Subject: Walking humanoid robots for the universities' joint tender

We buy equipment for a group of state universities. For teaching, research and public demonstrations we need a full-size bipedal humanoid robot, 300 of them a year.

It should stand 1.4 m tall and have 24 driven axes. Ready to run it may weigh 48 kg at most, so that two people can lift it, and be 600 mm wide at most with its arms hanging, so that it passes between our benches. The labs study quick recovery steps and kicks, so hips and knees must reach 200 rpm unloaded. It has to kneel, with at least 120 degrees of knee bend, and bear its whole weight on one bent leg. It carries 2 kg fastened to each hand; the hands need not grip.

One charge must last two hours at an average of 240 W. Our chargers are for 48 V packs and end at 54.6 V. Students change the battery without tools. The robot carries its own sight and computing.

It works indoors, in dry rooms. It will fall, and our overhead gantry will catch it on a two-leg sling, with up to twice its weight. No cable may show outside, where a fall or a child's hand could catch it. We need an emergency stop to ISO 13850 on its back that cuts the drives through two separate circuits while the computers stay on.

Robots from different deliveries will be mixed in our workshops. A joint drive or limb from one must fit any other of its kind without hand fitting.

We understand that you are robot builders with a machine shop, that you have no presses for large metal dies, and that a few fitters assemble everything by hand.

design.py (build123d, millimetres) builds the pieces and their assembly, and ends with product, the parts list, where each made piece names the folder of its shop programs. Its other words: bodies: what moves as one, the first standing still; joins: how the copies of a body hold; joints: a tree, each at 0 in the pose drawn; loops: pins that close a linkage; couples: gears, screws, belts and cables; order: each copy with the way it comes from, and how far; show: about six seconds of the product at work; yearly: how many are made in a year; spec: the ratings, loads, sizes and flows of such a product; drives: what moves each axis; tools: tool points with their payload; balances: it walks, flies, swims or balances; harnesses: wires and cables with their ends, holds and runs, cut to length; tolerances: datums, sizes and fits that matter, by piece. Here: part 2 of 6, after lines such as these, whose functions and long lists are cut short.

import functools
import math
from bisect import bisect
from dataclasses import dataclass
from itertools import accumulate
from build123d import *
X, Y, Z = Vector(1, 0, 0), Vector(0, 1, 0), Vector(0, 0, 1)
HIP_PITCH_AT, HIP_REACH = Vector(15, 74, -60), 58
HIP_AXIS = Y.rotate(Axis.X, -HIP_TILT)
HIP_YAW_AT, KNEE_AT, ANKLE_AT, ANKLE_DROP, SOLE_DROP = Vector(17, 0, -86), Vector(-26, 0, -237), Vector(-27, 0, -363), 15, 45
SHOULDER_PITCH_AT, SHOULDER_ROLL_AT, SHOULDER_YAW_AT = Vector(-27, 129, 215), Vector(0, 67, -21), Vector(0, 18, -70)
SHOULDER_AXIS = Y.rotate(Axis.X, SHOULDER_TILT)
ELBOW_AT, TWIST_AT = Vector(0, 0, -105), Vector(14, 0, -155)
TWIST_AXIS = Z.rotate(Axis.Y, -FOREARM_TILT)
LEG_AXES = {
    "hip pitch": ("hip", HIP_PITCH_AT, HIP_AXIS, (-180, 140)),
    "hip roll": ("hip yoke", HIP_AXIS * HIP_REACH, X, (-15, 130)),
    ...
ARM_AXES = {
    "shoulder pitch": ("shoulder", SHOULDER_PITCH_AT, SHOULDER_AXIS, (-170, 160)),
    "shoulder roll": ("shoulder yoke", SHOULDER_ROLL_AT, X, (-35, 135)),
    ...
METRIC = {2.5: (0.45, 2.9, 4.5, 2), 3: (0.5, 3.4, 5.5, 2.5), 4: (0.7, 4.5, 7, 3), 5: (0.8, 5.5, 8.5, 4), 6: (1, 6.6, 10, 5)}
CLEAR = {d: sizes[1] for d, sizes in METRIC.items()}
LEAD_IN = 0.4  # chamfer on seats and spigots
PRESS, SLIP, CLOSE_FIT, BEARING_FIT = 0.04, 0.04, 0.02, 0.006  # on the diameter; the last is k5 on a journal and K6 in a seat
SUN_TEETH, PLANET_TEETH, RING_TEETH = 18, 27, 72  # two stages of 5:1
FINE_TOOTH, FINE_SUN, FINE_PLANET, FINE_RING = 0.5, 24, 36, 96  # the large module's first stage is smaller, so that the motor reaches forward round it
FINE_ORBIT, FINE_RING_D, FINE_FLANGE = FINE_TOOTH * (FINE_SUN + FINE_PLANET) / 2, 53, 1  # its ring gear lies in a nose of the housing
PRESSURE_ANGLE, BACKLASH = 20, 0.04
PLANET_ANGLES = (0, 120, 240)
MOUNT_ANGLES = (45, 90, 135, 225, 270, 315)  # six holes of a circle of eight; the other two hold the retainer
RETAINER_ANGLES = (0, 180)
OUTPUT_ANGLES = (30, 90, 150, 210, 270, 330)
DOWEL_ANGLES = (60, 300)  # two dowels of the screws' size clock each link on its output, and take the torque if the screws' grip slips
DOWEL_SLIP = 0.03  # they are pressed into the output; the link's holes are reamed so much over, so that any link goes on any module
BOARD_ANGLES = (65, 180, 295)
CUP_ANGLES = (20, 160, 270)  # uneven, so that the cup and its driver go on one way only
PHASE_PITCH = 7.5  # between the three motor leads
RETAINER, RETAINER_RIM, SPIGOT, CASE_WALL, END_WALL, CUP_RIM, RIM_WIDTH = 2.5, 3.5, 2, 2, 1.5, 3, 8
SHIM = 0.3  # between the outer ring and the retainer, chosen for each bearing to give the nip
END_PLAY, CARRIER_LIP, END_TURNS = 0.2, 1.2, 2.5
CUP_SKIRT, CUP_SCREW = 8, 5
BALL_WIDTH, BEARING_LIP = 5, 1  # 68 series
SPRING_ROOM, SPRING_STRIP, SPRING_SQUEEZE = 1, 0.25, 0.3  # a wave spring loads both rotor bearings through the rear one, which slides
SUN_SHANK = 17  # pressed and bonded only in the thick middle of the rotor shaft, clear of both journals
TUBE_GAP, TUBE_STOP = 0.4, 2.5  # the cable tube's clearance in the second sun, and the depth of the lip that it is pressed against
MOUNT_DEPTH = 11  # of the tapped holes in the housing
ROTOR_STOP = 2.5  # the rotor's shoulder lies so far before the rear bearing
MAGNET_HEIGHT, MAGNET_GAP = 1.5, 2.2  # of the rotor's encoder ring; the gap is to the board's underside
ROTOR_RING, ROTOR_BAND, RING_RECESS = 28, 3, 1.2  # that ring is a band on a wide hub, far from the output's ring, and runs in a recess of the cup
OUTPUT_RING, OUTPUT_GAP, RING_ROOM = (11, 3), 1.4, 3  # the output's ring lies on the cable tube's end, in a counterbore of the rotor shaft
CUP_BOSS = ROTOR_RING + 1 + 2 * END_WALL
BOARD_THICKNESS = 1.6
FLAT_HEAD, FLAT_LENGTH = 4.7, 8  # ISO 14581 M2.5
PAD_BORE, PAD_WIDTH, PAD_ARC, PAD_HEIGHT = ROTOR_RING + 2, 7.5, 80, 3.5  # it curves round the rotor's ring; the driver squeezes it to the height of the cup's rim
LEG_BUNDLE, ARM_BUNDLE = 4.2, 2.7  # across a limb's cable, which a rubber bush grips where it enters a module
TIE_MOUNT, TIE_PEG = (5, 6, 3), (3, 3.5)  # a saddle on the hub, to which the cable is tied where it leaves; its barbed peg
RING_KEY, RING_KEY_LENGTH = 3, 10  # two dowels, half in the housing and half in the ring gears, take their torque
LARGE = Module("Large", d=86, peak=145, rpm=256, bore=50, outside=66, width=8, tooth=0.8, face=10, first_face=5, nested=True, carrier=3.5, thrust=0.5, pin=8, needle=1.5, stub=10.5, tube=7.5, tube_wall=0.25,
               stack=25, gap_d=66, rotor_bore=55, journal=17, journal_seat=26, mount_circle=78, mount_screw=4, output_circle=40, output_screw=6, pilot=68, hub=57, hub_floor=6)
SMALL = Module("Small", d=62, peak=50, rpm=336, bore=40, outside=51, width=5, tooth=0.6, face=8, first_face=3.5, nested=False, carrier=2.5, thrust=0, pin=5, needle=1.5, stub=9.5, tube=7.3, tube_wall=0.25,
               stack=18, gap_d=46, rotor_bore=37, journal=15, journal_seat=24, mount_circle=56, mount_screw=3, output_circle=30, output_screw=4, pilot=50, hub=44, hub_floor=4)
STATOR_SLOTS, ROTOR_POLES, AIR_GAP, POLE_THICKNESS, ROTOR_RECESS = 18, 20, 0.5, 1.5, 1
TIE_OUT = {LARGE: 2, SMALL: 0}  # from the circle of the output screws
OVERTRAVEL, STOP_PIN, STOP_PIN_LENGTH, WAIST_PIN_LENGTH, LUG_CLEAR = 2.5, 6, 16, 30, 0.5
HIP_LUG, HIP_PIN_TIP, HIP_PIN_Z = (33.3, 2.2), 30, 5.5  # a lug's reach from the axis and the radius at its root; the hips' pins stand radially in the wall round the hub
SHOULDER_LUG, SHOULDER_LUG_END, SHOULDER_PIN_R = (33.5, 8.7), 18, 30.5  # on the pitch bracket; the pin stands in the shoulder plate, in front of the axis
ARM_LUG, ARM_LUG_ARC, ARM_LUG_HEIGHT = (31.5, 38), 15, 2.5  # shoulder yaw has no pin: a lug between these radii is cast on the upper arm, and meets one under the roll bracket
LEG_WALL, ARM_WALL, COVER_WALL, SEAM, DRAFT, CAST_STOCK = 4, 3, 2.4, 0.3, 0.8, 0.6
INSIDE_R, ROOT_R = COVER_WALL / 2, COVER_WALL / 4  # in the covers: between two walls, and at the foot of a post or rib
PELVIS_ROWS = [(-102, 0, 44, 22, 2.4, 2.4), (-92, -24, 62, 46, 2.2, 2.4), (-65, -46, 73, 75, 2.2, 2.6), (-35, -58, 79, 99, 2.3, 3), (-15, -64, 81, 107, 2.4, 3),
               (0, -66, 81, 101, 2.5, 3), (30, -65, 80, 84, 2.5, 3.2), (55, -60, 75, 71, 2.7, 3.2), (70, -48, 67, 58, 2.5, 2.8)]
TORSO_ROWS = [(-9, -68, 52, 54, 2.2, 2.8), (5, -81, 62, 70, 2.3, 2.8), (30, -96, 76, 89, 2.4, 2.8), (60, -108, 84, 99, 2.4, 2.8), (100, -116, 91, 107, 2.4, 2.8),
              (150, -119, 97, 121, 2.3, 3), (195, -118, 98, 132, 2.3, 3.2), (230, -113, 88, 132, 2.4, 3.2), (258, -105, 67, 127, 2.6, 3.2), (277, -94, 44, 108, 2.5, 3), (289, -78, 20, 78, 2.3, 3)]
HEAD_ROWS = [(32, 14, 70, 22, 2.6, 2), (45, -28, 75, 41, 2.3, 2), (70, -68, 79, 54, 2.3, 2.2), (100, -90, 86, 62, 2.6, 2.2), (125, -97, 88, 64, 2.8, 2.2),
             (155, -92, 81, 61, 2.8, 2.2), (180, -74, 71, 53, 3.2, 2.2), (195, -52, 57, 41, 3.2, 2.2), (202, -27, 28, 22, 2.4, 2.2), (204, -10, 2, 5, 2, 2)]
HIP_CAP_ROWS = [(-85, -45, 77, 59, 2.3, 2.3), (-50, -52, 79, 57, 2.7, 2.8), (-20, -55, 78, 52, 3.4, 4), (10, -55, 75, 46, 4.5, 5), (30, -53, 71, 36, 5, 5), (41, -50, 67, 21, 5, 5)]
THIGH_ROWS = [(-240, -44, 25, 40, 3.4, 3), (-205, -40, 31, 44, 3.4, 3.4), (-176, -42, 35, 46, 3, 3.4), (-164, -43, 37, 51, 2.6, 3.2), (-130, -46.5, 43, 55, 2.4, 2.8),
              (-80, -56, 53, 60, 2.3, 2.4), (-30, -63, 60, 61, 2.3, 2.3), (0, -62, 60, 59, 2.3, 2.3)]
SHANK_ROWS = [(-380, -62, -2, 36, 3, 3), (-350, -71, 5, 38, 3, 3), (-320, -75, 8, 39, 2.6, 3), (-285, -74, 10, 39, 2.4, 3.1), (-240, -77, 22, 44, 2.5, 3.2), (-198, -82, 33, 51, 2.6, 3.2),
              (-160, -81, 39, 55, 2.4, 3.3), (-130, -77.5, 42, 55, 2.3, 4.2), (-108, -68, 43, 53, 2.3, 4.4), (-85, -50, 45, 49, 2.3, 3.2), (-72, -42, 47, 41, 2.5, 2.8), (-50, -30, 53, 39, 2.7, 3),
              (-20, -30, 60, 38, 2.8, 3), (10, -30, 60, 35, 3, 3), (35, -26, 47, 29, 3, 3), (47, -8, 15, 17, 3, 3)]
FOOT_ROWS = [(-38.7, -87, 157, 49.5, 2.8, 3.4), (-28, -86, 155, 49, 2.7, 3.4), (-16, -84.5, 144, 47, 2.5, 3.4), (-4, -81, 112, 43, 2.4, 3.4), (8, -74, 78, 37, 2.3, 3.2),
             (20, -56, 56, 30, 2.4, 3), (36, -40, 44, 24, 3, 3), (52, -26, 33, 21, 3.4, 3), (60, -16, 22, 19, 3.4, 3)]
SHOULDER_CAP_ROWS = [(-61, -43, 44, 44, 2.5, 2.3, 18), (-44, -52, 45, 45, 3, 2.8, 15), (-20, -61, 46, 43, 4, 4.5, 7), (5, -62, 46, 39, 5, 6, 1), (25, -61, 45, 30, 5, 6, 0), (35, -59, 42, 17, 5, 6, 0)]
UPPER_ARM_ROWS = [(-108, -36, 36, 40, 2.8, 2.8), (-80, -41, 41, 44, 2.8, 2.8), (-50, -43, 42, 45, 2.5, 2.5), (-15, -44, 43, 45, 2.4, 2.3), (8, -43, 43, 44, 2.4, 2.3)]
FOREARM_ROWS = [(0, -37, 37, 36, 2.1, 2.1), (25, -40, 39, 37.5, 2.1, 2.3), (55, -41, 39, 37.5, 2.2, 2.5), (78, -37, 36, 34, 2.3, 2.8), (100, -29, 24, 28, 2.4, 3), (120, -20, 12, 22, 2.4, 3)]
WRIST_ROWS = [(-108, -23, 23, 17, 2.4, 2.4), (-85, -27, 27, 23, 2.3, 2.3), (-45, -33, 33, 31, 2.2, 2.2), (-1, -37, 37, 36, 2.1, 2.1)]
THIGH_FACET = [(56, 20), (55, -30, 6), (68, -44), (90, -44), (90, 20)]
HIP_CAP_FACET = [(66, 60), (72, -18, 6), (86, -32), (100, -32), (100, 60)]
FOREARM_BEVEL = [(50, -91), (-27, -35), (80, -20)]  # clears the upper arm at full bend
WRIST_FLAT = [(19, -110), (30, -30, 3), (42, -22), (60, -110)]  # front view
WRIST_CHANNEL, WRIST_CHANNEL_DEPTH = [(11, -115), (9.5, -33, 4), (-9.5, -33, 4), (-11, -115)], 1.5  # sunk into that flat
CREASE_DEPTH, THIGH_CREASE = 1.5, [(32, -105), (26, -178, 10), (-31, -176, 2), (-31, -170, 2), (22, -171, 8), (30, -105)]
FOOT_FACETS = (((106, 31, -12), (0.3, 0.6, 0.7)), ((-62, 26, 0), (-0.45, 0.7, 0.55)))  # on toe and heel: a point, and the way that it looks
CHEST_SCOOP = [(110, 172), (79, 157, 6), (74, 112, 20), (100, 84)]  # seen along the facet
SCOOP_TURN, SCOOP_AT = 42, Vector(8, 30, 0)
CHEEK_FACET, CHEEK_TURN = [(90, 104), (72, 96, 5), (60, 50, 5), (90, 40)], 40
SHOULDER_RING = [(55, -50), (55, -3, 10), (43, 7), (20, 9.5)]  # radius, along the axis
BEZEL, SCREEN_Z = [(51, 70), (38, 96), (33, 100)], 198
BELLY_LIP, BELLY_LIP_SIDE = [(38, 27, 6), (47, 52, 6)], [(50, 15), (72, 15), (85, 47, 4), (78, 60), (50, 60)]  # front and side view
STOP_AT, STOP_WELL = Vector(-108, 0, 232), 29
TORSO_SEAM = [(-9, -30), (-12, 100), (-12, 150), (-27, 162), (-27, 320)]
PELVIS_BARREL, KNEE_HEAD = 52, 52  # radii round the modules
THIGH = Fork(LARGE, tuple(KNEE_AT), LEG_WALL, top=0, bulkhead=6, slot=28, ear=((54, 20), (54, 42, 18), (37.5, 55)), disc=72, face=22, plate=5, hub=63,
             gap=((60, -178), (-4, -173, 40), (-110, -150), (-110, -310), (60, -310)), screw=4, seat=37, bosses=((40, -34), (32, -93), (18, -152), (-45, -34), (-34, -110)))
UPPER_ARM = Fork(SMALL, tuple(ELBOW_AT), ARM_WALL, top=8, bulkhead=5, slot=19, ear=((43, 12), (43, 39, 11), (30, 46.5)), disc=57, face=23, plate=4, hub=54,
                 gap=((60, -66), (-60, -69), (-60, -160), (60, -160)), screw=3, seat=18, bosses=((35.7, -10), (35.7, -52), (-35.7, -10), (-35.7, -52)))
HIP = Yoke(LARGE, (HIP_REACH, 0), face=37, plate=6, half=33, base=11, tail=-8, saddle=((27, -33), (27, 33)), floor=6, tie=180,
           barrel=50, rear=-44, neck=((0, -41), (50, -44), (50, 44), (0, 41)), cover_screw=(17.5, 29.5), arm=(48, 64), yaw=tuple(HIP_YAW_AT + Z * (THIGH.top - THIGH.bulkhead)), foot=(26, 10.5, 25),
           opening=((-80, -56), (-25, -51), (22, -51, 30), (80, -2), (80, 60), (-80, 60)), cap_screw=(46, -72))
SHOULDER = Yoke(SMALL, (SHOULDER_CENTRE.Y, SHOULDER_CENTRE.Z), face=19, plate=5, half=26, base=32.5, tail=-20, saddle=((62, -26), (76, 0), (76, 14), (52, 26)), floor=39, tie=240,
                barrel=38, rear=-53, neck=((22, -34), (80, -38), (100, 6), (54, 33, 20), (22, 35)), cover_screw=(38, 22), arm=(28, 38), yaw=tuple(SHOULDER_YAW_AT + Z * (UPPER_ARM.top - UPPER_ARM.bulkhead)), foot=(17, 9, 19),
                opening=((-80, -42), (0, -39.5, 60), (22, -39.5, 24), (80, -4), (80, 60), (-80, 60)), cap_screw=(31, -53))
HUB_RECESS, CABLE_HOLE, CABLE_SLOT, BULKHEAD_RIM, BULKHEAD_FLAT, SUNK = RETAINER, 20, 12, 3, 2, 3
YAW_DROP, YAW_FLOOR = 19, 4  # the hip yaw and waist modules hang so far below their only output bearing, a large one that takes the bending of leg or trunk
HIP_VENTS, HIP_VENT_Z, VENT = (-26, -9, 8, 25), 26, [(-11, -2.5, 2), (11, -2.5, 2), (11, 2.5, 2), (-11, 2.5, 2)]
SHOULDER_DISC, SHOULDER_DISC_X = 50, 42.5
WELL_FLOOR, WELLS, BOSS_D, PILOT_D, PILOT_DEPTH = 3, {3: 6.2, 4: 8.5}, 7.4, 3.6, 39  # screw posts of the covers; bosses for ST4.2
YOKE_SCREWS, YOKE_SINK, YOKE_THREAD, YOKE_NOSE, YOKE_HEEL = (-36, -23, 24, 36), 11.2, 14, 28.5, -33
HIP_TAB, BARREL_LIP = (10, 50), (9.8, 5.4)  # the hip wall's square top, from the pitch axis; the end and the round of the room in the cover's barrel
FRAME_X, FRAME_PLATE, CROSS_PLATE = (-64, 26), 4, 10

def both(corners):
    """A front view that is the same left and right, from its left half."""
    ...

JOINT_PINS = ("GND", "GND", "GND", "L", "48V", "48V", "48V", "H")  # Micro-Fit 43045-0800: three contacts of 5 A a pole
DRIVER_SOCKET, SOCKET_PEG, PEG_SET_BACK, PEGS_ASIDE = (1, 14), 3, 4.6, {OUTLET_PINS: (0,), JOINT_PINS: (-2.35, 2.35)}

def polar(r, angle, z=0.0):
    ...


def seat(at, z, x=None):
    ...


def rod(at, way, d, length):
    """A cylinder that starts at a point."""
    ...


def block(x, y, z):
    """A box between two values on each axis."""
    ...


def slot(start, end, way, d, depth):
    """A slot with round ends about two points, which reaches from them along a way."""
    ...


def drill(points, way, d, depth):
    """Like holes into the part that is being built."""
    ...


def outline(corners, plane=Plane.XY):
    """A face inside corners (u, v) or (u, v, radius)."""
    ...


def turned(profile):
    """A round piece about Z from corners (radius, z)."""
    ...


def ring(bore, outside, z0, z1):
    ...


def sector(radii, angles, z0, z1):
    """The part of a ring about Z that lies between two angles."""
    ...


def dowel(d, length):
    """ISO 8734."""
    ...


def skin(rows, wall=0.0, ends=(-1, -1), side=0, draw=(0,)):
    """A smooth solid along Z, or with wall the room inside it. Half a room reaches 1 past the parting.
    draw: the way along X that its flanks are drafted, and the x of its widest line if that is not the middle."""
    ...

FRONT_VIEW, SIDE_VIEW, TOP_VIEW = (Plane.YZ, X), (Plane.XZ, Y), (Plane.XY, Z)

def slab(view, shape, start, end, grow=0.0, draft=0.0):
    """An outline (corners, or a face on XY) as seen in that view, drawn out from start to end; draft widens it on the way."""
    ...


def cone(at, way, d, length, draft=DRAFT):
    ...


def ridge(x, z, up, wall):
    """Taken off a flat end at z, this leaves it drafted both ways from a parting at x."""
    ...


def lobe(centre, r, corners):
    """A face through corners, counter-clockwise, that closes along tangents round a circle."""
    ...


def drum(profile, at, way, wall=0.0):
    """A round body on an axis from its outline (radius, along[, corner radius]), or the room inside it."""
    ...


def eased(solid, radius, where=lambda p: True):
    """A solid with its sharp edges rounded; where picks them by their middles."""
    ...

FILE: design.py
@dataclass
class Hollow:
    """A shell that comes out of a die: the cavity leaves along pull, the core the other way."""
    outer: Solid
    pull: Vector
    rooms: list  # formed by the core
    wells: list = ()  # holes and notches, formed by the cavity
    region: Solid = None  # the share of outer that this piece has
    slides: list = ()  # (side cores, their way out)
    proud: list = ()  # stands in the rooms
    bores: list = ()  # machined afterwards
    slots: list = ()  # milled afterwards


def shell(h):
    with BuildPart() as piece:
        join_on(h.outer)
        if h.region:
            keep(h.region)
        cut_out(*h.rooms)
        for boss in h.proud:
            join_on(boss)
        cut_out(*h.wells, *(cores for cores, _ in h.slides))
        cut_out(*(slot(*sizes) for sizes in h.slots))
        bore_all(h.bores)
    return piece.part


def join_on(*shapes):
    add(list(shapes), clean=False)


def cut_out(*shapes):
    for shape in shapes:
        add(shape, mode=Mode.SUBTRACT, clean=False)


def keep(shape):
    add(shape, mode=Mode.INTERSECT, clean=False)


# ======================================================================== Joint modules


def gear_face(tooth, teeth, z, internal=False, tight=0.0):
    """An involute wheel with a tooth on +X. internal: the room inside a ring gear, with a gap on +X.
    tight: the splined hole that the wheel is pressed into."""
    pitch = tooth * teeth / 2
    base = pitch * math.cos(math.radians(PRESSURE_ANGLE))
    root, tip = (pitch - 0.85 * tooth, pitch + 1.25 * tooth) if internal else (pitch - (0.85 if tight else 1.25) * tooth, pitch + tooth)
    roll = lambda r: math.tan(math.acos(min(base / r, 1))) - math.acos(min(base / r, 1))
    half = lambda r: math.degrees((math.pi * tooth / 2 + (BACKLASH if internal else -BACKLASH - tight)) / (2 * pitch) + roll(pitch) - roll(r))
    edges = []
    for k in range(teeth):
        at = 360 * k / teeth
        rising, falling = ([polar(r - tight, at + way * half(r), z) for r in (root, pitch, tip)] for way in (-1, 1))
        edges += [Edge.make_three_point_arc(*rising), Edge.make_line(rising[2], falling[2]), Edge.make_three_point_arc(*falling[::-1]),
                  Edge.make_line(falling[0], polar(root - tight, at + 360 / teeth - half(root), z))]
    return Face(Wire(edges))


def bore_all(bores):
    """Machined holes, (kind, start, way, diameter, depth) each, into the part that is being built."""
    for kind in ("seat", "mill", "sink", "drill", "tap", "ream"):
        if tools := [rod(*b[1:]) for b in bores if b[0] == kind]:
            add(tools, mode=Mode.SUBTRACT, clean=False)


def mount_points(m, z=0.0):
    return [polar(m.mount_circle / 2, a, z) for a in MOUNT_ANGLES]


def output_points(m, z=0.0):
    return [polar(m.output_circle / 2, a, z) for a in OUTPUT_ANGLES]


def phase_points(m, z=0.0):
    return [polar(m.rim_r, k * math.degrees(PHASE_PITCH / m.rim_r), z) for k in (-1, 0, 1)]


def dowel_points(m, z=0.0):
    return [polar(m.output_circle / 2, a, z) for a in DOWEL_ANGLES]


def dowel_seats(m):
    return [("ream", p, -Z, m.output_screw - CLOSE_FIT, m.dowel_depth) for p in dowel_points(m)]


def skirt_points(m, r):
    """The places of the cup's three screws at a radius, each with its way out."""
    return [(polar(r, a, -m.mouth - CUP_SKIRT / 2), polar(1, a)) for a in CUP_ANGLES]


def housing_profile(m):
    c, seat_r, boss, back, spigot = LEAD_IN, (m.journal_seat + CLOSE_FIT) / 2, m.front_ball + BALL_WIDTH, m.wall + END_WALL, (m.stator - CLOSE_FIT) / 2
    bore, nose = FINE_RING_D / 2, FINE_RING_D / 2 + END_WALL
    outside, inside = ([(nose, m.shoulder), (nose, back - 0.5), (nose - 0.5, back)], [(bore, m.wall), (bore, m.ledge + c), (bore + c, m.ledge)]) if m.nested else ([], [])
    return [(r, -depth) for r, depth in [
        (m.outside / 2 + c, RETAINER_RIM), (m.r, RETAINER_RIM), (m.r, m.mouth), (spigot, m.mouth),
        (spigot, m.shoulder - 0.5), (spigot - 0.5, m.shoulder), *outside, (seat_r + 2.5, back), (seat_r + 2.5, boss), (seat_r + c, boss),
        (seat_r, boss - c), (seat_r, m.front_ball), (seat_r - 1.5, m.front_ball), (seat_r - 1.5, m.wall), *inside, (m.outside / 2, m.ledge), (m.outside / 2, RETAINER_RIM + c)]]


def retainer_points(m, z=0.0):
    return [polar(m.mount_circle / 2, a, z) for a in RETAINER_ANGLES]


def key_points(m, z=0.0):
    return [polar(m.outside / 2, a, z) for a in RETAINER_ANGLES]


def key_tips(m):
    """The drill's point at the end of each key's hole."""
    ends = key_points(m, RING_KEY_LENGTH + 0.5 - m.shoulder)
    add([Solid.make_cone(RING_KEY / 2 - 0.15, 0.2, 0.5, Plane(p, x_dir=(p.X, p.X, 0))) for p in ends], mode=Mode.SUBTRACT, clean=False)


def housing_bores(m):
    return [*face_bores(m), *(("ream", p, Z, RING_KEY - CLOSE_FIT, RING_KEY_LENGTH + 0.5) for p in key_points(m, -m.shoulder)),
            *(("tap", p, -out, 2.5, (m.stator - m.outside) / 2 + 0.1) for p, out in skirt_points(m, m.stator / 2))]


def face_bores(m):
    return [*(("tap", p, -Z, m.mount_screw, MOUNT_DEPTH) for p in mount_points(m, -RETAINER_RIM)), *(("tap", p, -Z, 2.5, FLAT_LENGTH) for p in retainer_points(m, -RETAINER_RIM))]


def housing(m):
    """Gear housing: one bore for ring gear and output bearing, a wall with the rotor's front bearing, a spigot for the motor cup."""
    with BuildPart() as piece:
        revolve(outline(housing_profile(m), Plane.XZ), Axis.Z)
        bore_all(housing_bores(m))
        key_tips(m)
    return piece.part


def cup_profile(m):
    c, seat_r, bore, rim, wall = LEAD_IN, (m.journal_seat + CLOSE_FIT) / 2, m.stator / 2, m.stack_top + m.stack, m.floor + END_WALL
    recess, lip = CUP_BOSS / 2 - END_WALL, wall - RING_RECESS
    return [(r, -depth) for r, depth in [
        (bore + c, m.mouth), (m.r, m.mouth), (m.r, m.back - 1.5), (m.r - 1.5, m.back), (m.r - RIM_WIDTH, m.back), (m.r - RIM_WIDTH, wall), (recess, wall), (recess, lip), (seat_r - 1.5, lip),
        (seat_r - 1.5, lip - BEARING_LIP), (seat_r, lip - BEARING_LIP), (seat_r, m.rear_ball + c), (seat_r + c, m.rear_ball), (CUP_BOSS / 2, m.rear_ball),
        (CUP_BOSS / 2, m.floor), (bore - 1, m.floor), (bore - 1, rim), (bore, rim), (bore, m.mouth + c)]]


def cup_bores(m):
    rim = END_WALL + CUP_RIM
    return [*(("tap", polar(m.rim_r, a, -m.back), Z, 2.5, rim) for a in BOARD_ANGLES), *(("drill", p, Z, 4, rim) for p in phase_points(m, -m.back)),
            *(("drill", p, -out, CLEAR[2.5], CASE_WALL + 0.1) for p, out in skirt_points(m, m.r))]


def motor_cup(m):
    """Rear cover: holds the stator and the rotor's rear bearing, and carries the driver on its rim."""
    with BuildPart() as piece:
        revolve(outline(cup_profile(m), Plane.XZ), Axis.Z)
        bore_all(cup_bores(m))
        with Locations(*[seat(p, out, Z) for p, out in skirt_points(m, m.r)]):
            CounterSinkHole(CLEAR[2.5] / 2, FLAT_HEAD / 2 + 0.1, CASE_WALL, 90)
    return piece.part


def retainer_profile(m):
    c, bore = LEAD_IN, m.outside / 2 - 2
    return [(bore, SHIM - RETAINER), (m.outside / 2, SHIM - RETAINER), (m.outside / 2, -RETAINER_RIM), (m.r, -RETAINER_RIM), (m.r, 0),
            (m.pilot / 2 - SLIP / 2, 0), (m.pilot / 2 - SLIP / 2, SPIGOT - c), (m.pilot / 2 - SLIP / 2 - c, SPIGOT), (bore, SPIGOT)]


def retainer_bores(m):
    return [("drill", p, -Z, CLEAR[d], RETAINER_RIM) for d, points in ((m.mount_screw, mount_points(m)), (2.5, retainer_points(m))) for p in points]


def retainer(m):
    """Is centred on the output bearing's outer ring and clamps it; its spigot centres the module."""
    with BuildPart() as piece:
        revolve(outline(retainer_profile(m), Plane.XZ), Axis.Z)
        bore_all(retainer_bores(m))
        with Locations(*retainer_points(m)):
            CounterSinkHole(CLEAR[2.5] / 2, FLAT_HEAD / 2 + 0.1, RETAINER, 90)
    return piece.part


def ring_profile(m):
    top, end, r, bore = m.race, m.ring_end, (m.outside - CLOSE_FIT) / 2, m.tooth * (RING_TEETH / 2 - 1)
    return [(r, -depth) for r, depth in [(m.outside / 2 - 2, top), (r, top), (r, end - 0.6), (r - 0.6, end), (bore, end), (bore, m.flange + END_PLAY), (m.outside / 2 - 2, m.flange + END_PLAY)]]


def ring_bores(m):
    return [("ream", p, Z, RING_KEY, RING_KEY_LENGTH + 0.5 + m.ring_end - m.shoulder) for p in key_points(m, -m.ring_end)]


def ring_gear(m):
    """The second stage's ring. It slides in, is turned until it drops over its keys, and is bonded."""
    with BuildPart() as piece:
        revolve(outline(ring_profile(m), Plane.XZ), Axis.Z)
        extrude(gear_face(m.tooth, RING_TEETH, -m.wall, internal=True), m.wall, Z, mode=Mode.SUBTRACT)
        bore_all(ring_bores(m))
        key_tips(m)
    return piece.part


def first_ring_profile(m):
    c, end, r, rim, bore = LEAD_IN, m.wall - m.thrust - END_PLAY, (FINE_RING_D - CLOSE_FIT) / 2, m.outside / 2 - 0.15, FINE_TOOTH * (FINE_RING / 2 - 1)
    return [(r, -depth) for r, depth in [(bore, m.ring_end), (rim, m.ring_end), (rim, m.ledge - c), (rim - c, m.ledge), (r, m.ledge), (r, end - 0.6), (r - 0.6, end), (bore, end)]]


def first_ring_bores(m):
    return [("ream", p, Z, RING_KEY + DOWEL_SLIP, m.wall - m.thrust - END_PLAY - m.ring_end) for p in key_points(m, m.thrust + END_PLAY - m.wall)]


def make_large_first_ring():
    """Is centred and bonded in the housing's nose. Its flange drops over the same keys as the second stage's ring, which clamps it."""
    m = LARGE
    with BuildPart() as piece:
        revolve(outline(first_ring_profile(m), Plane.XZ), Axis.Z)
        extrude(gear_face(FINE_TOOTH, FINE_RING, -m.wall, internal=True), m.wall, Z, mode=Mode.SUBTRACT)
        bore_all(first_ring_bores(m))
    return piece.part


def make_large_thrust_plate():
    """Hardened strip that the first stage's planets, cages and pins run against. It is bonded on the housing's wall with epoxy, and shut in by the first ring."""
    m = LARGE
    with BuildPart() as piece:
        with BuildSketch():
            Circle(FINE_RING_D / 2 - LEAD_IN)
            Circle(m.journal / 2 + 1, mode=Mode.SUBTRACT)
        extrude(amount=m.thrust)
    return piece.part


def output_profile(m):
    c, r, bore = LEAD_IN, (m.bore + BEARING_FIT) / 2, m.way / 2
    return [(r, -depth) for r, depth in [(bore + 1.5, 0), (r - c, 0), (r, c), (r, m.race), (r + 2, m.race), (r + 2, m.flange), (bore, m.flange), (bore, 1.5)]]


def output_bores(m):
    return [*(("tap", p, -Z, m.output_screw, m.flange) for p in output_points(m)), *(("ream", polar(m.orbit, a), -Z, m.pin - CLOSE_FIT, m.flange) for a in PLANET_ANGLES),
            *dowel_seats(m), ("ream", -Z * m.flange, Z, m.tube - CLOSE_FIT, m.flange - TUBE_STOP)]


def output_carrier(m):
    """The large one is steel: at 145 N m its 8 mm pins bend with 280 MPa and press on their holes with 215."""
    with BuildPart() as piece:
        revolve(outline(output_profile(m), Plane.XZ), Axis.Z)
        bore_all(output_bores(m))
    return piece.part


def first_carrier(m):
    """The second sun's teeth are its spline."""
    with BuildPart() as piece:
        with BuildSketch():
            Circle(FINE_ORBIT + m.pin - 1)
            with PolarLocations(FINE_ORBIT, len(PLANET_ANGLES)):
                Circle((m.pin - CLOSE_FIT) / 2, mode=Mode.SUBTRACT)
        extrude(amount=m.carrier)
        extrude(gear_face(m.tooth, SUN_TEETH, 0, tight=PRESS / 2), m.carrier, Z, mode=Mode.SUBTRACT)
    return piece.part


def wheel(tooth, teeth, width, bore):
    with BuildPart() as piece:
        extrude(gear_face(tooth, teeth, 0), width, Z)
        drill([(0, 0, 0)], Z, bore, width)
    return piece.part


def first_planet(m):
    return wheel(FINE_TOOTH, FINE_PLANET, m.first_face, m.pin + 2 * m.needle)


def second_planet(m):
    return wheel(m.tooth, PLANET_TEETH, m.face, m.pin + 2 * m.needle)


def second_sun(m):
    """Floats between its planets, clear of the cable tube; its rim is 1.25 times as thick as its teeth are high."""
    return wheel(m.tooth, SUN_TEETH, m.carrier + END_PLAY + m.face, m.tube + TUBE_GAP)


def first_sun(m):
    """Its shank is pressed into the rotor shaft."""
    with BuildPart() as piece:
        extrude(gear_face(FINE_TOOTH, FINE_SUN, 0), m.first_face + 2 * END_PLAY + m.thrust, Z)
        Cylinder((m.stub + PRESS) / 2, SUN_SHANK, align=(Align.CENTER, Align.CENTER, Align.MAX))
        chamfer(piece.edges().sort_by(Axis.Z)[0], LEAD_IN)
        Hole(m.tube / 2 + 0.25)
    return piece.part


def make_reducer_ring():
    """The small module's gear set is bought, with one ring and the same tooth counts in both stages; its wheels are drawn at their pitch circles.
    Its suns are shifted by 0.4 modules, which leaves 1 of rim round the cable tube."""
    bore = SMALL.tooth * RING_TEETH / 2
    with BuildPart() as piece:
        revolve(outline([(max(r, bore), z) for r, z in ring_profile(SMALL)], Plane.XZ), Axis.Z)
        bore_all(ring_bores(SMALL))
    return piece.part


def pitch_roller(teeth, at, width):
    return rod(at, Z, SMALL.tooth * teeth - 0.2, width)


def make_reducer_sun():
    with BuildPart() as piece:
        add([pitch_roller(SUN_TEETH, (0, 0, 0), SMALL.first_face + 2 * END_PLAY), rod((0, 0, 0), -Z, SMALL.stub + PRESS, SUN_SHANK)])
        Hole((SMALL.tube + TUBE_GAP) / 2)
    return piece.part


def make_reducer_first_stage():
    """Three planets, their carrier and the second sun."""
    m, under = SMALL, SMALL.first_face + END_PLAY
    with BuildPart() as piece:
        add([rod(Z * under, Z, 2 * (m.orbit + m.pin), m.carrier), pitch_roller(SUN_TEETH, Z * under, m.carrier + END_PLAY + m.face)])
        for angle in PLANET_ANGLES:
            add([pitch_roller(PLANET_TEETH, polar(m.orbit, angle), m.first_face), rod(polar(m.orbit, angle), Z, m.pin, under)])
        Hole((m.tube + TUBE_GAP) / 2)
    return piece.part


def make_reducer_planet():
    """A planet of the second stage on its needles and pin."""
    with BuildPart() as piece:
        add([pitch_roller(PLANET_TEETH, (0, 0, 0), SMALL.face), rod((0, 0, 0), Z, SMALL.pin, 2 * SMALL.face)])
    return piece.part


def shaft_profile(m):
    """Shoulders stop both bearings, the rotor and the encoder's ring."""
    c, j, seat_r, nose = LEAD_IN, (m.journal + BEARING_FIT) / 2, m.rotor_bore / 2 - 0.02, m.wall + END_PLAY
    front, rear, tail, way = m.front_ball + BALL_WIDTH, m.rear_ball, m.back - MAGNET_GAP, m.stub / 2
    collar, step_ = rear - ROTOR_STOP, tail - MAGNET_HEIGHT
    return [(r, -depth) for r, depth in [
        (way + c, nose), (j - c, nose), (j, nose + c), (j, front), (j + 1.2, front), (j + 1.2, front + 1), (seat_r - c, front + 1), (seat_r, front + 1 + c),
        (seat_r, collar), (seat_r + 0.8, collar), (seat_r + 0.8, rear - 1), (j + 1.2, rear - 1), (j + 1.2, rear), (j, rear), (j, step_ - c), (j - 0.1, step_), (j - 0.5, step_),
        (j - 0.5, tail), (j - 1.5, tail), (j - 1.5, tail - RING_ROOM), (way, tail - RING_ROOM), (way, front + 1), (way + 0.1, front + 1), (way + 0.1, nose + c - 0.1)]]


def rotor_shaft(m):
    return turned(shaft_profile(m))


def cable_tube(m):
    """Turns with the output: it shields the cable from the suns and brings the output's angle back to the driver."""
    return ring(m.way, m.tube, OUTPUT_GAP - m.back, -TUBE_STOP)


def cable_bush(m):
    """Lines the driver's hole down to the tube's end, so that the wires touch neither edge."""
    r, top, end = m.tube / 2 + 0.75, BOARD_THICKNESS + 0.8, 0.3 - OUTPUT_GAP
    return turned([(m.way / 2, end), (r - LEAD_IN, end), (r, end + 1), (r, BOARD_THICKNESS), (r + 0.6, BOARD_THICKNESS), (r + 0.6, top), (m.way / 2, top, 1.4)])


def gripping_bush(m, bundle):
    """The same in rubber, slit: it grips the cable on the axis, so that no twist reaches the loop and the plug."""
    r, top, end = m.tube / 2 + 0.8, BOARD_THICKNESS + 0.8, 0.6 - OUTPUT_GAP
    return turned([(bundle / 2, 0), (m.way / 2, end), (r - LEAD_IN, end), (r, end + 1), (r, BOARD_THICKNESS), (r + 0.55, BOARD_THICKNESS), (r + 0.55, top), (bundle / 2, top, 0.6)])


def make_leg_cable_bush():
    return gripping_bush(SMALL, LEG_BUNDLE)


def make_arm_cable_bush():
    return gripping_bush(SMALL, ARM_BUNDLE)


def make_tie_mount():
    """It stands on z = 0, and the cable lies on it along X."""
    with BuildPart() as piece:
        Box(*TIE_MOUNT, align=(Align.CENTER, Align.CENTER, Align.MIN))
        with Locations((0, 0, TIE_MOUNT[2] / 2)):
            Box(2.8, TIE_MOUNT[1], 1.2, mode=Mode.SUBTRACT)
        Cylinder((TIE_PEG[0] + 2 * PRESS) / 2, TIE_PEG[1], align=(Align.CENTER, Align.CENTER, Align.MAX))
        chamfer(piece.edges().sort_by(Axis.Z)[0], LEAD_IN)
    return piece.part


def wave_spring(m):
    """Three waves; it stands on z = 0."""
    rise = (SPRING_ROOM + SPRING_SQUEEZE - SPRING_STRIP) / 2
    rims = [Edge.make_spline([polar(m.journal_seat / 2 - inward, a, rise * (1 + math.cos(math.radians(3 * a)))) for a in range(0, 360, 15)], periodic=True) for inward in (0.2, 1.8)]
    with BuildPart() as piece:
        add(Solid.extrude(Face.make_surface_from_curves(*rims), Z * SPRING_STRIP))
    return piece.part


def output_dowel(m):
    return dowel(m.output_screw, 2 * m.hub_floor)


def stator(m):
    with BuildPart() as piece:
        with BuildSketch(Plane.XY.offset(-m.stack_top)):
            Circle(m.stator / 2 - 0.025)
            Circle(m.gap_d / 2, mode=Mode.SUBTRACT)
            with PolarLocations(m.gap_d / 2, STATOR_SLOTS, 180 / STATOR_SLOTS):
                Rectangle(2.4, 1.2, mode=Mode.SUBTRACT)
        extrude(amount=-m.stack)
    return piece.part


def windings(m):
    """The end turns of the coils, and the three phase leads."""
    inner, outer, under = m.gap_d / 2 + 1.3, m.stator / 2 - 2, m.stack_top + m.stack
    with BuildPart() as piece:
        with BuildSketch(Plane.XY.offset(-m.stack_top), Plane.XY.offset(-under - END_TURNS)):
            Circle(outer)
            Circle(inner, mode=Mode.SUBTRACT)
        extrude(amount=END_TURNS)
        add([rod(p, -Z, 1.5, m.back + BOARD_THICKNESS + 0.4 - under) for p in phase_points(m, -under)])
    return piece.part


def rotor(m):
    """Magnets on a steel ring, which is recessed for the shaft's collar and for the housing's nose."""
    outer, recess = m.gap_d / 2 - AIR_GAP, m.rotor_bore + 2 * ROTOR_RECESS
    with BuildPart() as piece:
        with BuildSketch(Plane.XY.offset(-m.stack_top)):
            Circle(outer)
            Circle(m.rotor_bore / 2, mode=Mode.SUBTRACT)
            with PolarLocations(outer, ROTOR_POLES):
                Rectangle(2 * POLE_THICKNESS, 0.5, mode=Mode.SUBTRACT)  # between the magnets
        extrude(amount=-m.stack)
        drill([Z * (ROTOR_STOP - m.rear_ball)], -Z, recess, m.stack)
        if m.nested:
            drill([-Z * (m.wall + END_WALL + 1)], Z, recess, m.stack)
    return piece.part


def shim(m):
    return ring(m.outside - 4, m.outside - 0.2, 0, SHIM)


def roller_outer(m):
    p, h, mid, r, c = (m.bore + m.outside) / 4 + 0.1, m.width / 5, m.width / 2, m.outside / 2, 0.2
    return turned([(p, 0), (r - c, 0), (r, c), (r, m.width - c), (r - c, m.width), (p, m.width), (p, mid + h), (p + h, mid), (p, mid - h)])

def roller_inner(m):
    """The row of crossed rollers is drawn as a ridge."""
    p, h, mid, r, c = (m.bore + m.outside) / 4 - 0.1, m.width / 5, m.width / 2, m.bore / 2, 0.3
    return turned([(r, c), (r + c, 0), (p, 0), (p, mid - h), (p + h, mid), (p, mid + h), (p, m.width), (r + c, m.width), (r, m.width - c)])


def ball_row(r):
    """The balls are drawn as a ridge on the inner ring, in the outer ring's groove."""
    return [(r, BALL_WIDTH / 2 - 1.3), (r + 1.6, BALL_WIDTH / 2, 0.8), (r, BALL_WIDTH / 2 + 1.3)]


def ball_outer(m):
    r, bore, c = m.journal_seat / 2, m.journal / 2 + 1.6, 0.3
    return turned([(bore, 0), (r - c, 0), (r, c), (r, BALL_WIDTH - c), (r - c, BALL_WIDTH), (bore, BALL_WIDTH), *ball_row(bore)[::-1]])


def ball_inner(m):
    r, c = m.journal / 2, 0.3
    return turned([(r, c), (r + c, 0), (r + 1.45, 0), *ball_row(r + 1.45), (r + 1.45, BALL_WIDTH), (r + c, BALL_WIDTH), (r, BALL_WIDTH - c)])


def first_pin(m):
    return ring(0, m.pin, 0, m.carrier + m.first_face)


def second_pin(m):
    return ring(0, m.pin, 0, 2 * m.face + 1)


def first_needles(m):
    return ring(m.pin + SLIP, m.pin + 2 * m.needle + PRESS, 0, m.first_face)


def second_needles(m):
    return ring(m.pin + SLIP, m.pin + 2 * m.needle + PRESS, 0, m.face)


def rotor_magnet(m):
    """A band of as many poles as the motor has, bought on its aluminium hub; a steel backing keeps its field out of the cup."""
    bore, r, c = (m.journal - 0.95) / 2, ROTOR_RING / 2, 0.3
    return turned([(bore, c), (bore + c, 0), (r, 0), (r, MAGNET_HEIGHT), (bore + c, MAGNET_HEIGHT), (bore, MAGNET_HEIGHT - c)])


def output_magnet(m):
    return ring(m.tube + 0.05, OUTPUT_RING[0], 0, OUTPUT_RING[1])


def socket_pegs(x, y, way, pins):
    """The holes for a Micro-Fit socket's pegs, from the middle of its mouth."""
    return [Vector(x, y) - polar(PEG_SET_BACK, way) + polar(aside, way + 90) for aside in PEGS_ASIDE[pins]]


def driver(m):
    """The bare board; its underside, with the two encoder chips, faces the motor."""
    with BuildPart() as piece:
        with BuildSketch():
            Circle(m.board / 2)
            Circle(m.tube / 2 + 0.75, mode=Mode.SUBTRACT)
            with Locations(*[polar(m.rim_r, a) for a in BOARD_ANGLES]):
                Circle(2.7 / 2, mode=Mode.SUBTRACT)
            with Locations(*phase_points(m)):
                Circle(1.7 / 2, mode=Mode.SUBTRACT)
            with Locations(*[p for s in (1, -1) for p in socket_pegs(DRIVER_SOCKET[0], s * DRIVER_SOCKET[1], 0, JOINT_PINS)]):
                Circle(SOCKET_PEG / 2, mode=Mode.SUBTRACT)
        extrude(amount=BOARD_THICKNESS)
    return piece.part


def make_ring_key():
    return dowel(RING_KEY, RING_KEY_LENGTH)


def make_thermal_pad():
    with BuildPart() as piece:
        add(sector((PAD_BORE / 2, PAD_BORE / 2 + PAD_WIDTH), (-PAD_ARC / 2, PAD_ARC / 2), -PAD_HEIGHT, 0))
    return piece.part


def flat_screw(d, length, head, key):
    """Countersunk; the top of its head lies on z = 0."""
    with BuildPart() as piece:
        revolve(outline([(0, -length), (d / 2, -length), (d / 2, (d - head) / 2), (head / 2, 0), (0, 0)], Plane.XZ), Axis.Z)
        with BuildSketch():
            RegularPolygon(key / 2, 6, major_radius=False)
        extrude(amount=-0.4 * d, mode=Mode.SUBTRACT)
    return piece.part


def make_retainer_screw():
    return flat_screw(2.5, FLAT_LENGTH, FLAT_HEAD, 1.5)


def make_cup_screw():
    return flat_screw(2.5, CUP_SCREW, FLAT_HEAD, 1.5)


def make_foot_screw():
    return flat_screw(5, 16, YOKE_SINK, 3)


# ======================================================================== Skins: with a wall, each gives the room inside it

TWIST_FRAME = Plane(TWIST_AT, x_dir=Y.cross(TWIST_AXIS), z_dir=TWIST_AXIS).location


def flip(v, side):
    """A point or direction of the left side, on the given side."""
    v = Vector(v)
    return Vector(v.X, v.Y * side, v.Z)


@functools.cache
def pelvis_skin(way, wall=0.0):
    barrel = [(PELVIS_BARREL - 10, -52), (PELVIS_BARREL, -50, 6), (PELVIS_BARREL, *BARREL_LIP) if wall else (PELVIS_BARREL, 30)]
    body = skin(PELVIS_ROWS, wall, (wall, wall), draw=(way, HIP_PITCH_AT.X)).cut(ridge(HIP_PITCH_AT.X, PELVIS_ROWS[0][0], -1, wall))
    barrels = [drum(barrel, flip(HIP_PITCH_AT, s), flip(HIP_AXIS, s), wall) for s in (1, -1)]
    flats = [*(seat(flip(HIP_PITCH_AT, s), flip(HIP_AXIS, s), X) * ridge(0, 10.8, 1, wall) for s in (1, -1)), ridge(HIP_PITCH_AT.X, PELVIS_ROWS[-1][0], 1, wall)]
    if not wall:
        body = body.fuse(*barrels).cut(*flats).solid()
        flanks = body.faces().filter_by(GeomType.BSPLINE).edges()
        return body.fillet(INSIDE_R, [e for e in body.faces().filter_by(GeomType.CYLINDER).edges() if e in flanks])
    end = HIP_PITCH_AT.X - 5 * way  # a half's room reaches past the seam
    room = body.cut(*flats, block((end, -150 * way), (-150, 150), (-150, 150)))
    return eased(room, INSIDE_R, lambda p: p.Z > HIP_PITCH_AT.Z and (p.X - end) * way > SEAM).fuse(*barrels)


@functools.cache
def torso_skin(way, wall=0.0):
    scoop = Pos(SCOOP_AT) * Rot(0, 0, SCOOP_TURN) * slab(SIDE_VIEW, CHEST_SCOOP, -90, 90, wall)
    rings = [drum(SHOULDER_RING, flip(SHOULDER_PITCH_AT, s), flip(SHOULDER_AXIS, s), wall) for s in (1, -1)]
    lip = slab(FRONT_VIEW, both(BELLY_LIP), 95, 55, -wall, 8) & slab(SIDE_VIEW, BELLY_LIP_SIDE, -70, 70, -wall)
    ends = [ridge(TORSO_SEAM[k][0], TORSO_ROWS[k][0], up, wall) for k, up in ((0, -1), (-1, 1))]
    body = skin(TORSO_ROWS, wall, (wall, wall), draw=(way,)).cut(scoop, scoop.mirror(Plane.XZ), *ends)
    return body.fuse(*rings, drum(BEZEL, Z * SCREEN_Z, X, wall), eased(lip, INSIDE_R, on_lip) if wall else lip)


def on_lip(p):
    return p.X > 60 and BELLY_LIP_SIDE[0][1] < p.Z < BELLY_LIP_SIDE[-1][1]


def stop_well(wall=0.0):
    return cone(STOP_AT + X * wall, -X, STOP_WELL + 2 * wall, 20, 5)


@functools.cache
def head_skin(way, wall=0.0):
    cheek = Rot(0, 0, CHEEK_TURN) * slab(SIDE_VIEW, CHEEK_FACET, -80, 80, wall)
    return skin(HEAD_ROWS, wall, (wall, wall), draw=(way,)).cut(cheek, cheek.mirror(Plane.XZ), ridge(0, HEAD_ROWS[0][0], -1, wall))


def cap_skin(rows, seam, way, wall, facet):
    rim = [] if wall else [ridge(seam, rows[0][0], -1, 0)]
    return skin(rows, wall, (-1, wall), draw=(way, seam)).cut(facet, ridge(seam, rows[-1][0], 1, wall), *rim)


@functools.cache
def hip_cap_skin(way, wall=0.0):
    body = cap_skin(HIP_CAP_ROWS, HIP_YAW_AT.X, way, wall, slab(SIDE_VIEW, HIP_CAP_FACET, -70, 70, wall))
    return eased(body, INSIDE_R, lambda p: p.Z > HIP_CAP_ROWS[1][0]) if wall and way > 0 else body


@functools.cache
def shoulder_cap_skin(way, wall=0.0):
    flat = block((SHOULDER_DISC_X - wall, 60), (-60, 60), (-SHOULDER_DISC / 2 - 1 - wall, 60))  # for the disc
    return cap_skin(SHOULDER_CAP_ROWS, SHOULDER_YAW_AT.X, way, wall, flat)


def ear(f, side, wall):
    return drum(f.ear, f.at, Y * side, min(wall, ARM_WALL))


def thigh_skin(side, wall=0.0):
    return skin(THIGH_ROWS, wall, (wall, THIGH.bulkhead), side).cut(slab(SIDE_VIEW, THIGH_FACET, -70, 70, wall)).fuse(ear(THIGH, side, wall))


def upper_arm_skin(side, wall=0.0):
    return skin(UPPER_ARM_ROWS, wall, (wall, UPPER_ARM.bulkhead), side).fuse(ear(UPPER_ARM, side, wall))


def shank_skin(side, wall=0.0):
    """The top is a barrel round the knee module, stepped in to lie between the thigh's ears."""
    flank = THIGH.face - 0.5 if wall else THIGH.slot - 1
    body = skin(SHANK_ROWS, wall, (-1, wall), side).fuse(rod((0, -side * bool(wall), 0), Y * side, 2 * (KNEE_HEAD - wall), 45))
    return body.cut(rod((0, side * flank, 0), Y * side, 2 * (THIGH.ear[0][0] + 1.5 + wall), 60))


def forearm_skin(side, wall=0.0):
    return (TWIST_FRAME * skin(FOREARM_ROWS, wall, (UPPER_ARM.bulkhead, wall), side)).cut(slab(SIDE_VIEW, FOREARM_BEVEL, -60, 60, wall))


def wrist_skin(wall=0.0):
    flat = slab(FRONT_VIEW, WRIST_FLAT, -50, 50, wall)
    channel = (Pos(0, -WRIST_CHANNEL_DEPTH) * flat) & slab(SIDE_VIEW, WRIST_CHANNEL, 0, 50, wall)
    return skin(WRIST_ROWS, wall, (wall, -1)).cut(flat, channel)


def foot_skin(wall=0.0):
    facets = [rod(flip(at, s) - flip(way, s).normalized() * wall, flip(way, s), 160, 30) for at, way in FOOT_FACETS for s in (1, -1)]
    return skin(FOOT_ROWS, wall).cut(*facets)


def creases(rows, side, *views):
    """Shallow recesses that follow a casting's flank."""
    under = Pos(0, -side * CREASE_DEPTH) * skin(rows, side=side)
    return [slab(SIDE_VIEW, view, side * 10, side * 80).cut(under) for view in views]


# ======================================================================== Hips and shoulders


def head_room(m):
    """The pocket that takes the heads of a module's output screws."""
    return m.output_circle + METRIC[m.output_screw][2] + 1


def placed(place, bores):
    return [(kind, (place * Pos(at)).position, (place * Pos(way)).position - place.position, *sizes) for kind, at, way, *sizes in bores]


def dowel_holes(m, floor):
    return [("ream", p, Z, m.output_screw + DOWEL_SLIP, min(floor, m.hub_floor + 1)) for p in dowel_points(m)]


def hub_bores(m, place, floor, spigot=None, sunk=0):
    """What a link needs to sit on a module's output, or on a journal with another spigot; sunk: the depth of counterbores above its floor."""
    return placed(place, [("seat", -Z * HUB_RECESS, Z, (spigot or m.bore) + SLIP, HUB_RECESS), ("mill", Z * 0, Z, CABLE_HOLE, floor + sunk), *dowel_holes(m, floor + sunk),
                          *(("drill", p, Z, CLEAR[m.output_screw], floor) for p in output_points(m)),
                          *(("mill", p, Z, METRIC[m.output_screw][2] + 1, sunk) for p in output_points(m, floor) if sunk)])


def tie_seat(m, output, floor, angle):
    """The place of a tie mount on a hub's floor, between two screw heads."""
    return output * Rot(0, 0, angle) * Pos(m.output_circle / 2 + TIE_OUT[m], 0, floor)


def tie_bore(place):
    return placed(place, [("drill", Z * 0, -Z, TIE_PEG[0], TIE_PEG[1] + 0.5)])


def mount_bores(m, place, plate, sunk=0):
    """What a plate needs to carry a module; sunk: the depth of counterbores above it."""
    at, way, top = lambda p: (place * Pos(p)).position, -Plane(place).z_dir, plate + sunk
    stepped = [("mill", at(Z * top), way, m.hub + 3, top), ("seat", at(Z * 0), -way, m.pilot, SPIGOT + 0.5)]
    return [*(stepped if sunk and m is SMALL else [("seat", at(Z * top), way, m.pilot, top)]), *(("drill", at(p), way, CLEAR[m.mount_screw], top) for p in mount_points(m, top)),
            *(("sink", at(p), way, METRIC[m.mount_screw][2] + 0.5, sunk) for p in mount_points(m, top) if sunk)]


def idle_arc(axis):
    """The arc that an axis never turns to: its middle, and half of what the stop takes up there."""
    low, high = axis[3]
    return (low + high) / 2 + 180, (360 - high + low) / 2 - OVERTRAVEL


def stop_lug(d, axis, sizes, z0, z1):
    """Stands on +X of a hub about Z. Its flanks lie square on the pin at both ends of the axis's travel, and run into the hub with a radius."""
    (reach, root), aside = sizes, -STOP_PIN / 2
    along = math.sqrt((d / 2 + root) ** 2 - (root + aside) ** 2)
    tip, neck, centre = (Vector(*p).rotate(Axis.Z, idle_arc(axis)[1]) for p in ((reach, aside), (along, aside), (along, root + aside)))
    foot = centre.normalized() * (d / 2)
    with BuildPart() as lug:
        with BuildSketch(Plane.XY.offset(z0)):
            with BuildLine():
                Polyline((tip.X, 0), tip, neck)
                RadiusArc(neck, foot, root)
                Line(foot, (foot.X, 0))
                mirror(about=Plane.XZ)
            make_face()
        extrude(amount=z1 - z0, dir=Z)
    return lug.part


def hip_pin(wall, angle):
    """The place of a hip's stop pin, from the wall that carries the module: it stands on its tip and points away from the axis."""
    return wall * Rot(0, 0, angle) * seat((HIP_PIN_TIP, 0, HIP_PIN_Z), X, Z)


def hip_pin_bore(pin, rim):
    return placed(pin, [("ream", Z * (rim - HIP_PIN_TIP), -Z, STOP_PIN - CLOSE_FIT, rim - LARGE.pilot / 2 + 1)])


def make_stop_pin():
    return dowel(STOP_PIN, STOP_PIN_LENGTH)


def make_waist_stop_pin():
    return dowel(STOP_PIN, WAIST_PIN_LENGTH)


def post(at, way, screw=3):
    """Taken out of a cover's room, this leaves a post from a point out to the wall."""
    return cone(at, way, WELLS[screw] + 3, 90)


def well(at, way, screw=3):
    """A sunk screw hole down a post."""
    at = Vector(at)
    return rod(at - way, way, CLEAR[screw], WELL_FLOOR + 2).fuse(cone(at + way * WELL_FLOOR, way, WELLS[screw], 90))


def boss(at, way):
    """The same for a boss that takes a tapping screw."""
    return cone(at, way, BOSS_D, 70, 0.6)


def pilot(body, at, way):
    """The hole in a boss, cored down to the wall as far as a core pin reaches."""
    rim = [(seat(at, way) * Pos(polar(PILOT_D / 2, a))).position for a in range(0, 360, 90)]
    depth = min(max((hit - p).dot(way) for hit, _ in body.find_intersection_points(Axis(p, way))) for p in rim)
    return cone(Vector(at) - way, way, PILOT_D, min(round(depth - 0.8, 1), PILOT_DEPTH), -0.55)


def pitch_output(y):
    return seat((0, 0, 0), Y, X if y is HIP else Z)


def roll_mount(y):
    return seat((y.face, *y.centre), X, -Y)


def pitch_tie(y):
    return tie_seat(y.m, pitch_output(y), y.floor, y.tie)


def barrel_screws(y):
    return [Vector(y.tail, y.cover_screw[0], s * y.cover_screw[1]) for s in (1, -1)]


def pitch_bracket_bores(y):
    sunk = y.saddle[0][0] - y.floor if y is HIP else 0
    return [*hub_bores(y.m, pitch_output(y), y.floor, sunk=sunk), *mount_bores(y.m, roll_mount(y), y.plate), *(("tap", p, X, 3, 8) for p in barrel_screws(y)), *tie_bore(pitch_tie(y)),
            *(("sink", (pitch_output(y) * Pos(p)).position, Y, 8, 38) for p in output_points(y.m, y.floor) if p.X > 1 and y is SHOULDER)]


def saddle(y):
    return [(y.base, -y.half), *y.saddle, (y.base, y.half)]


def ring_plate(y):
    corners = saddle(y)
    return lobe(y.centre, y.barrel - 1, ([] if y is HIP else corners[-2:-1]) + [corners[-1], corners[0]])


def pitch_bracket(y):
    """Sits on the pitch module's output, and carries the roll module on its ring plate."""
    m = y.m
    with BuildPart() as piece:
        add(slab(FRONT_VIEW, saddle(y), y.tail, y.face))
        drill([(y.face, *y.centre)], -X, m.d + 1, 100)
        add(slab(FRONT_VIEW, ring_plate(y), y.face, y.face + y.plate))
        add(rod((0, -HUB_RECESS, 0), Y, m.hub, y.base + HUB_RECESS))
        if y is HIP:  # open to the back for the cable
            cut_out(block((-40, y.tail), (y.floor, 30), (-40, 40)))
            add(pitch_output(y) * stop_lug(m.hub, LEG_AXES["hip pitch"], HIP_LUG, SPIGOT + LUG_CLEAR, y.base))
        else:
            rail, axis = y.half - 5.5, ARM_AXES["shoulder pitch"]
            add(pitch_output(y) * Rot(0, 0, 90 - idle_arc(axis)[0]) * stop_lug(m.hub, axis, SHOULDER_LUG, CROSS_PLATE + LUG_CLEAR, SHOULDER_LUG_END))
            cut_out(block((-40, y.tail), (SHOULDER_LUG_END, y.base), (-40, 40)))  # the cutter's way behind the lug
            cut_out(slab(FRONT_VIEW, [(y.floor, -rail, 4.5), (90, -rail), (90, rail - 18), (52, rail, 4.5), (y.floor, rail, 4.5)], -40, y.face))
        bore_all(pitch_bracket_bores(y))
    return piece.part


def make_hip_pitch_bracket():
    return pitch_bracket(HIP)


@functools.cache
def make_left_shoulder_pitch_bracket():
    return pitch_bracket(SHOULDER)


def roll_output(y):
    return seat((y.face, 0, 0), X, -Z)


def yaw_output(y):
    return seat(y.yaw, Z, X)


def cap_post(y):
    return Vector(y.yaw) + Vector(-y.m.hub / 2 - 1, 0, (y.foot[1] + y.foot[2]) / 2)


def roll_bracket_bores(y):
    m = y.m
    return [*hub_bores(m, roll_output(y), m.hub_floor, sunk=y.arm[1] - y.face - m.hub_floor),
            *hub_bores(SMALL, yaw_output(y), y.foot[2], m.bore), ("tap", cap_post(y), X, 3, 9)]


def roll_bracket(y):
    """An angle from the roll module's output down to the yaw module's; the cable runs in its slot."""
    m, (x, side, z), (half, under, top) = y.m, y.yaw, y.foot
    foot = [(y.arm[0], half), (x + 10, m.hub / 2 + 2), (cap_post(y).X, m.hub / 2 + 2, 14)]
    slot_end = Vector(side, z + top + CABLE_SLOT / 2 + 0.5)
    with BuildPart() as piece:
        add(slab(FRONT_VIEW, lobe((0, 0), m.hub / 2 + 3, [(side - half, z + top), (side - half, z + under), (side + half, z + under), (side + half, z + top)]), *y.arm))
        add(slab(TOP_VIEW, [(c[0], side + s * c[1], *c[2:]) for s in (1, -1) for c in foot[::s]], z + under, z + top))
        add([rod((y.face - HUB_RECESS, 0, 0), X, m.hub, y.arm[0] - y.face + HUB_RECESS), rod((x, side, z - HUB_RECESS), Z, m.hub, under + HUB_RECESS)])
        if y is HIP:
            add(yaw_output(y) * Rot(0, 0, 180) * stop_lug(m.hub, LEG_AXES["hip yaw"], HIP_LUG, SPIGOT + LUG_CLEAR, under))
        else:
            spare = idle_arc(ARM_AXES["shoulder yaw"])[1]
            add(yaw_output(y) * (sector(ARM_LUG, (-spare, spare - ARM_LUG_ARC), UPPER_ARM.bulkhead + LUG_CLEAR, under) & block((0, 60), (-half, half), (0, under))))
        with BuildSketch(Plane.YZ.offset(y.arm[0])):
            SlotCenterPoint(slot_end / 2, slot_end, CABLE_SLOT)
        extrude(amount=20, mode=Mode.SUBTRACT)
        bore_all(roll_bracket_bores(y))
    return piece.part


def make_hip_roll_bracket():
    return roll_bracket(HIP)


@functools.cache
def make_left_shoulder_roll_bracket():
    return roll_bracket(SHOULDER)


def yaw_housing_profile():
    m, c, under, floor = LARGE, LEAD_IN, LARGE.race, YAW_DROP - YAW_FLOOR
    seat_r, pilot_r = (m.outside - BEARING_FIT) / 2, SMALL.pilot / 2
    return [(r, -depth) for r, depth in [(seat_r + c, RETAINER_RIM), (m.r, RETAINER_RIM), (m.r, YAW_DROP - 1), (m.r - 1, YAW_DROP), (pilot_r, YAW_DROP), (pilot_r, floor),
                                         (seat_r - 1.5, floor), (seat_r - 1.5, under), (seat_r, under), (seat_r, RETAINER_RIM + c)]]


def yaw_housing_bores():
    return [*face_bores(LARGE), *(("drill", p.rotate(Axis.Z, 90), Z, CLEAR[SMALL.mount_screw], YAW_FLOOR) for p in mount_points(SMALL, -YAW_DROP))]


def make_yaw_housing():
    """Holds the hip yaw bearing; the module is screwed under its floor."""
    with BuildPart() as piece:
        revolve(outline(yaw_housing_profile(), Plane.XZ), Axis.Z)
        bore_all(yaw_housing_bores())
    return piece.part


def yaw_journal_profile():
    c, r, under, hub, seat_r = LEAD_IN, (LARGE.bore + BEARING_FIT) / 2, LARGE.race, SMALL.hub / 2, (SMALL.bore + CLOSE_FIT) / 2
    return [(r, -depth) for r, depth in [(CABLE_HOLE / 2, 0), (r - c, 0), (r, c), (r, under), (r + 2, under), (r + 2, LARGE.flange), (hub, LARGE.flange),
                                         (hub, YAW_DROP + SPIGOT), (seat_r + c, YAW_DROP + SPIGOT), (seat_r, YAW_DROP + SPIGOT - c), (seat_r, YAW_DROP), (CABLE_HOLE / 2, YAW_DROP)]]


def yaw_journal_bores():
    return [*(("drill", p, -Z, CLEAR[SMALL.output_screw], YAW_DROP) for p in output_points(SMALL)), *dowel_seats(SMALL), *placed(Pos(0, 0, -YAW_DROP), dowel_holes(SMALL, YAW_DROP))]


def make_yaw_journal():
    """Runs in the large bearing of hip yaw or waist, clamped between the module's output and the link."""
    with BuildPart() as piece:
        revolve(outline(yaw_journal_profile(), Plane.XZ), Axis.Z)
        bore_all(yaw_journal_bores())
    return piece.part


def yaw_spacer_profile():
    m, r, gap = SMALL, (SMALL.outside - CLOSE_FIT) / 2, 0.5
    return [(m.bore / 2 + 2 + gap, 0), (r, 0), (r, m.width), (m.bore / 2 + gap, m.width), (m.bore / 2 + gap, gap), (m.bore / 2 + 2 + gap, gap)]


def make_yaw_spacer():
    """Takes the place of the small bearing at hip yaw and waist, so that one bearing alone locates the shaft.
    It clamps the ring gear and centres the retainer; the carrier, which hangs on the journal, runs clear of it."""
    return turned(yaw_spacer_profile())

def vents(plane, spots, slant):
    return [plane * Pos(p) * Rot(0, 0, slant) * slab(TOP_VIEW, VENT, 0, 70, draft=2) for p in spots]
